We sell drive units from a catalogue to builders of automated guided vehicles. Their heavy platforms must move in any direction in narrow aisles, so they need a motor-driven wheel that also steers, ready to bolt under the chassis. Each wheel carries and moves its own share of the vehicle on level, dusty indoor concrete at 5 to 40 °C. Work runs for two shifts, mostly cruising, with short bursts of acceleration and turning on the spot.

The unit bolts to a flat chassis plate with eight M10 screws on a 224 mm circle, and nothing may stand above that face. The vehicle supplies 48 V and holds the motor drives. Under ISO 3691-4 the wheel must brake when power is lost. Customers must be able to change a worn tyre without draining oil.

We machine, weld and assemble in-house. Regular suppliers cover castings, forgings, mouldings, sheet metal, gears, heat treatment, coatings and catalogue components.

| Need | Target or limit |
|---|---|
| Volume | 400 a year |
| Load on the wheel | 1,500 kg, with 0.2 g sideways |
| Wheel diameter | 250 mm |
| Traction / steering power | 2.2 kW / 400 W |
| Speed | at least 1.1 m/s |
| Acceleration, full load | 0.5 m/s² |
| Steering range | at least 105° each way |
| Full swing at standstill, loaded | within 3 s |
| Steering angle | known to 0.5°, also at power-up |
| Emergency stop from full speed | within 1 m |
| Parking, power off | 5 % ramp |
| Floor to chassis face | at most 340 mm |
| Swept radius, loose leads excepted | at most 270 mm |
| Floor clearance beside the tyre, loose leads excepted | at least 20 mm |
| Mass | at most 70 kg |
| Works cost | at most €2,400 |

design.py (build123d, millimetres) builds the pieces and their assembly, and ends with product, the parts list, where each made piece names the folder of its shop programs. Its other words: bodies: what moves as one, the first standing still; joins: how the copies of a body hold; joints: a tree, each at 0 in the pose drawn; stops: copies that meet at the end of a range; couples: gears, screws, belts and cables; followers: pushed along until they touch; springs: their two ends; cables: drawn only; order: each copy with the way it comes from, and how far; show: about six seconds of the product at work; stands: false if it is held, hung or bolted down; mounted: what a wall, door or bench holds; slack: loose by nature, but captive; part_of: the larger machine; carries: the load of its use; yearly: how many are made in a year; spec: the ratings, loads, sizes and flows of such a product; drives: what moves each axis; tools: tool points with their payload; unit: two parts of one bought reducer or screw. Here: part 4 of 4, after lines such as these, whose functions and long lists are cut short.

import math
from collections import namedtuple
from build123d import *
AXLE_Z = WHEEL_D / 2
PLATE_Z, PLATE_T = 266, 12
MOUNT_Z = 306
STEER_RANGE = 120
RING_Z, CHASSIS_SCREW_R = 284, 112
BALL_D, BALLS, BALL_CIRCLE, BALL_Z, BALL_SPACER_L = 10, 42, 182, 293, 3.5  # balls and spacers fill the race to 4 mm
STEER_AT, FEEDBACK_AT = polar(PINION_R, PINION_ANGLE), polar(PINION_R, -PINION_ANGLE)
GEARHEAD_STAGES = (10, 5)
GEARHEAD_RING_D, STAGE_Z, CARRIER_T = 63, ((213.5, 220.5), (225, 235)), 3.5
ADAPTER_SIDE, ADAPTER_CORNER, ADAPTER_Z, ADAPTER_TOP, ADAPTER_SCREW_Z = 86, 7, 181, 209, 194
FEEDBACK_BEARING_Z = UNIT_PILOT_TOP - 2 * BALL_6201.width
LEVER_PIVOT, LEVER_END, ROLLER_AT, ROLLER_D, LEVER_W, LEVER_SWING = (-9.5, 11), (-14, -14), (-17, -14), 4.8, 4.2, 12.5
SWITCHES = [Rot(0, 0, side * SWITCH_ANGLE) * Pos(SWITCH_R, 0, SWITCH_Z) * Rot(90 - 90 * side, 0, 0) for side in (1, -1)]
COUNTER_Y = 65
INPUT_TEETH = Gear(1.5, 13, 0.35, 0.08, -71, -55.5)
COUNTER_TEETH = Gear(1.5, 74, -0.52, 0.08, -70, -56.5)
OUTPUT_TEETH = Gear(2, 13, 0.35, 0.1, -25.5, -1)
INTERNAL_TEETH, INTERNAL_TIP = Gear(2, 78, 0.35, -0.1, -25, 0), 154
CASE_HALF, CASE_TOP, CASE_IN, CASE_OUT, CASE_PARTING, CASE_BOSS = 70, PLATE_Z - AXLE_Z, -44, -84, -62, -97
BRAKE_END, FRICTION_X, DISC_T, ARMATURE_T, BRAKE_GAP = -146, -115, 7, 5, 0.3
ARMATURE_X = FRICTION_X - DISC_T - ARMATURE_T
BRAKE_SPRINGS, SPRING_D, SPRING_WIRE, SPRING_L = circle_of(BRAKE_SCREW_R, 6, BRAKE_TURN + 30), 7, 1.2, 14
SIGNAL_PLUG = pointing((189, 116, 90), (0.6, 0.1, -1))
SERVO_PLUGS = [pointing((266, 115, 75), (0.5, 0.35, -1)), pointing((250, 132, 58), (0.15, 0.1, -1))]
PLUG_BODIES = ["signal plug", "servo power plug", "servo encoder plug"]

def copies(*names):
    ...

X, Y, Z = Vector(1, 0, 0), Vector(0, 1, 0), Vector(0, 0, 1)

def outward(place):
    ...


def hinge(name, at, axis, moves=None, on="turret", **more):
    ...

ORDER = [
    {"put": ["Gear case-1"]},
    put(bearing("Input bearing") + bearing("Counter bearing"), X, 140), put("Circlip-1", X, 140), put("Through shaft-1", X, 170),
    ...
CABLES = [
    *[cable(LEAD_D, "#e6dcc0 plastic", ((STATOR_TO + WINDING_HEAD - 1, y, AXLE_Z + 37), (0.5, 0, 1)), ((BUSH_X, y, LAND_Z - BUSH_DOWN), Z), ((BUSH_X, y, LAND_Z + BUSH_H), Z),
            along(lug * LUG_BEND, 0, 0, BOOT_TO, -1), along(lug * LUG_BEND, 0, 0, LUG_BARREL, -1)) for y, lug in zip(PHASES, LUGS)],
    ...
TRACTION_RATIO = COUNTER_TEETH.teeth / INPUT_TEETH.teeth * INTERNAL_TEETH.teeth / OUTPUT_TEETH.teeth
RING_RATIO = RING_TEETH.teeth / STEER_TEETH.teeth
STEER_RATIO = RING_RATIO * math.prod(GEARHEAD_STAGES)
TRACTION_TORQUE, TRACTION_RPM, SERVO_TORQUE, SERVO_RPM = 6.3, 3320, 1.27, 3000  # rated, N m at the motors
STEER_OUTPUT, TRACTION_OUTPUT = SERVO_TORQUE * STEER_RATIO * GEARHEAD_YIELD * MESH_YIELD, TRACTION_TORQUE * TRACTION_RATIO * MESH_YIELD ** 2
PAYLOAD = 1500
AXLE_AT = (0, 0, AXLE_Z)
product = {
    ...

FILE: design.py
    "joints": [
        hinge("steering", (0, 0, BALL_Z), Z, "turret", "chassis", range=[-STEER_RANGE, STEER_RANGE]),
        hinge("traction", AXLE_AT, X, "wheel"),
        hinge("countershaft", (CASE_PARTING, 0, AXLE_Z + COUNTER_Y), X),
        hinge("rotor", AXLE_AT, X),
        hinge("steering pinion", (*STEER_AT, PLATE_Z), Z),
        hinge("first carrier", (*STEER_AT, STAGE_Z[0][1]), Z),
        hinge("servo rotor", (*STEER_AT, ADAPTER_Z), Z),
        hinge("feedback pinion", (*FEEDBACK_AT, FEEDBACK_BEARING_Z), Z),
        {"name": "brake release", "type": "slide", "on": "turret", "moves": "armature", "at": [ARMATURE_X, 0, AXLE_Z], "axis": list(-X), "range": [0, BRAKE_GAP]},
        *[hinge(name, (place * Pos(*LEVER_PIVOT)).position, outward(place), range=[0, LEVER_SWING]) for name, place in zip(("left lever", "right lever"), SWITCHES)],
        *[{**hinge(name, place.position, outward(place)), "type": "ball", "slack": True} for name, place in zip(PLUG_BODIES, (SIGNAL_PLUG, *SERVO_PLUGS))],
    ],
    "stops": [{"joint": "brake release", "at": 0, "between": ["Brake armature-1", "Friction disc-1"]},
              {"joint": "brake release", "at": BRAKE_GAP, "between": ["Brake armature-1", "Brake magnet-1"]}],
    "springs": [{"copy": copy, "from": ["turret", [ARMATURE_X - SPRING_L, y, AXLE_Z + z]], "to": ["armature", [ARMATURE_X, y, AXLE_Z + z]]} for copy, (y, z) in zip(copies("Brake spring"), BRAKE_SPRINGS)],
    "couples": [
        {"follows": "countershaft", "drive": "traction", "ratio": INTERNAL_TEETH.teeth / OUTPUT_TEETH.teeth, "between": ["Countershaft-1", "Ring gear-1"]},
        {"follows": "rotor", "drive": "countershaft", "ratio": -COUNTER_TEETH.teeth / INPUT_TEETH.teeth, "between": ["Through shaft-1", "Counter gear-1"]},
        {"follows": "steering pinion", "drive": "steering", "ratio": RING_RATIO, "between": ["Steering pinion-1", "Outer ring-1"]},
        {"follows": "feedback pinion", "drive": "steering", "ratio": RING_RATIO, "between": ["Feedback pinion-1", "Outer ring-1"]},
        {"follows": "first carrier", "drive": "steering pinion", "ratio": GEARHEAD_STAGES[1], "between": ["Gearhead carrier-1", "Gearhead output-1"], "unit": True},
        {"follows": "servo rotor", "drive": "first carrier", "ratio": GEARHEAD_STAGES[0], "between": ["Gearhead sun-1", "Gearhead carrier-1"], "unit": True},
    ],
    "followers": [{"joint": name, "between": [lever, "Trip cam-1"], "toward": -1} for name, lever in zip(("left lever", "right lever"), copies("Switch lever"))],
    # The servo's peak is 2.5 times its rated torque, the induction motor's twice.
    "drives": [{"joint": "steering", "by": ["Servo case-1", "Servo rotor-1"], "rated": round(STEER_OUTPUT), "peak": round(2.5 * STEER_OUTPUT),
                "speed": round(6 * SERVO_RPM / STEER_RATIO), "brake": False},
               {"joint": "traction", "by": ["Stator core-1", "Cage rotor-1"], "rated": round(TRACTION_OUTPUT), "peak": round(2 * TRACTION_OUTPUT),
                "speed": round(6 * TRACTION_RPM / TRACTION_RATIO), "brake": True}],
    "tools": [{"on": "Outer ring-1", "at": [0, 0, MOUNT_Z], "payload_kg": PAYLOAD}],
    "carries": [{"on": ["Tread-1"], "newtons": round(9.81 * PAYLOAD), "way": list(Z)}],
    "cables": CABLES,
    "order": ORDER,
    "show": [{"move": {"brake release": BRAKE_GAP}, "seconds": 0.3}, {"move": {"traction": 360}, "seconds": 1.2}, {"move": {"steering": STEER_RANGE, "traction": 720}, "seconds": 1.5},
             {"move": {"steering": -STEER_RANGE, "traction": 1440}, "seconds": 2.8}, {"move": {"steering": 0, "traction": 1800}, "seconds": 1.5}, {"move": {"brake release": 0}, "seconds": 0.3}],
    "spec": {"grams": 62000, "volts": 48, "watts": 2600, "mates": [["Outer ring-1", f"PCD {2 * CHASSIS_SCREW_R}"]],
             "loads": [{"joint": "traction", "newton_metres": round(TRACTION_TORQUE * TRACTION_RATIO)}, {"joint": "steering", "newton_metres": round(SERVO_TORQUE * STEER_RATIO)}]},
}
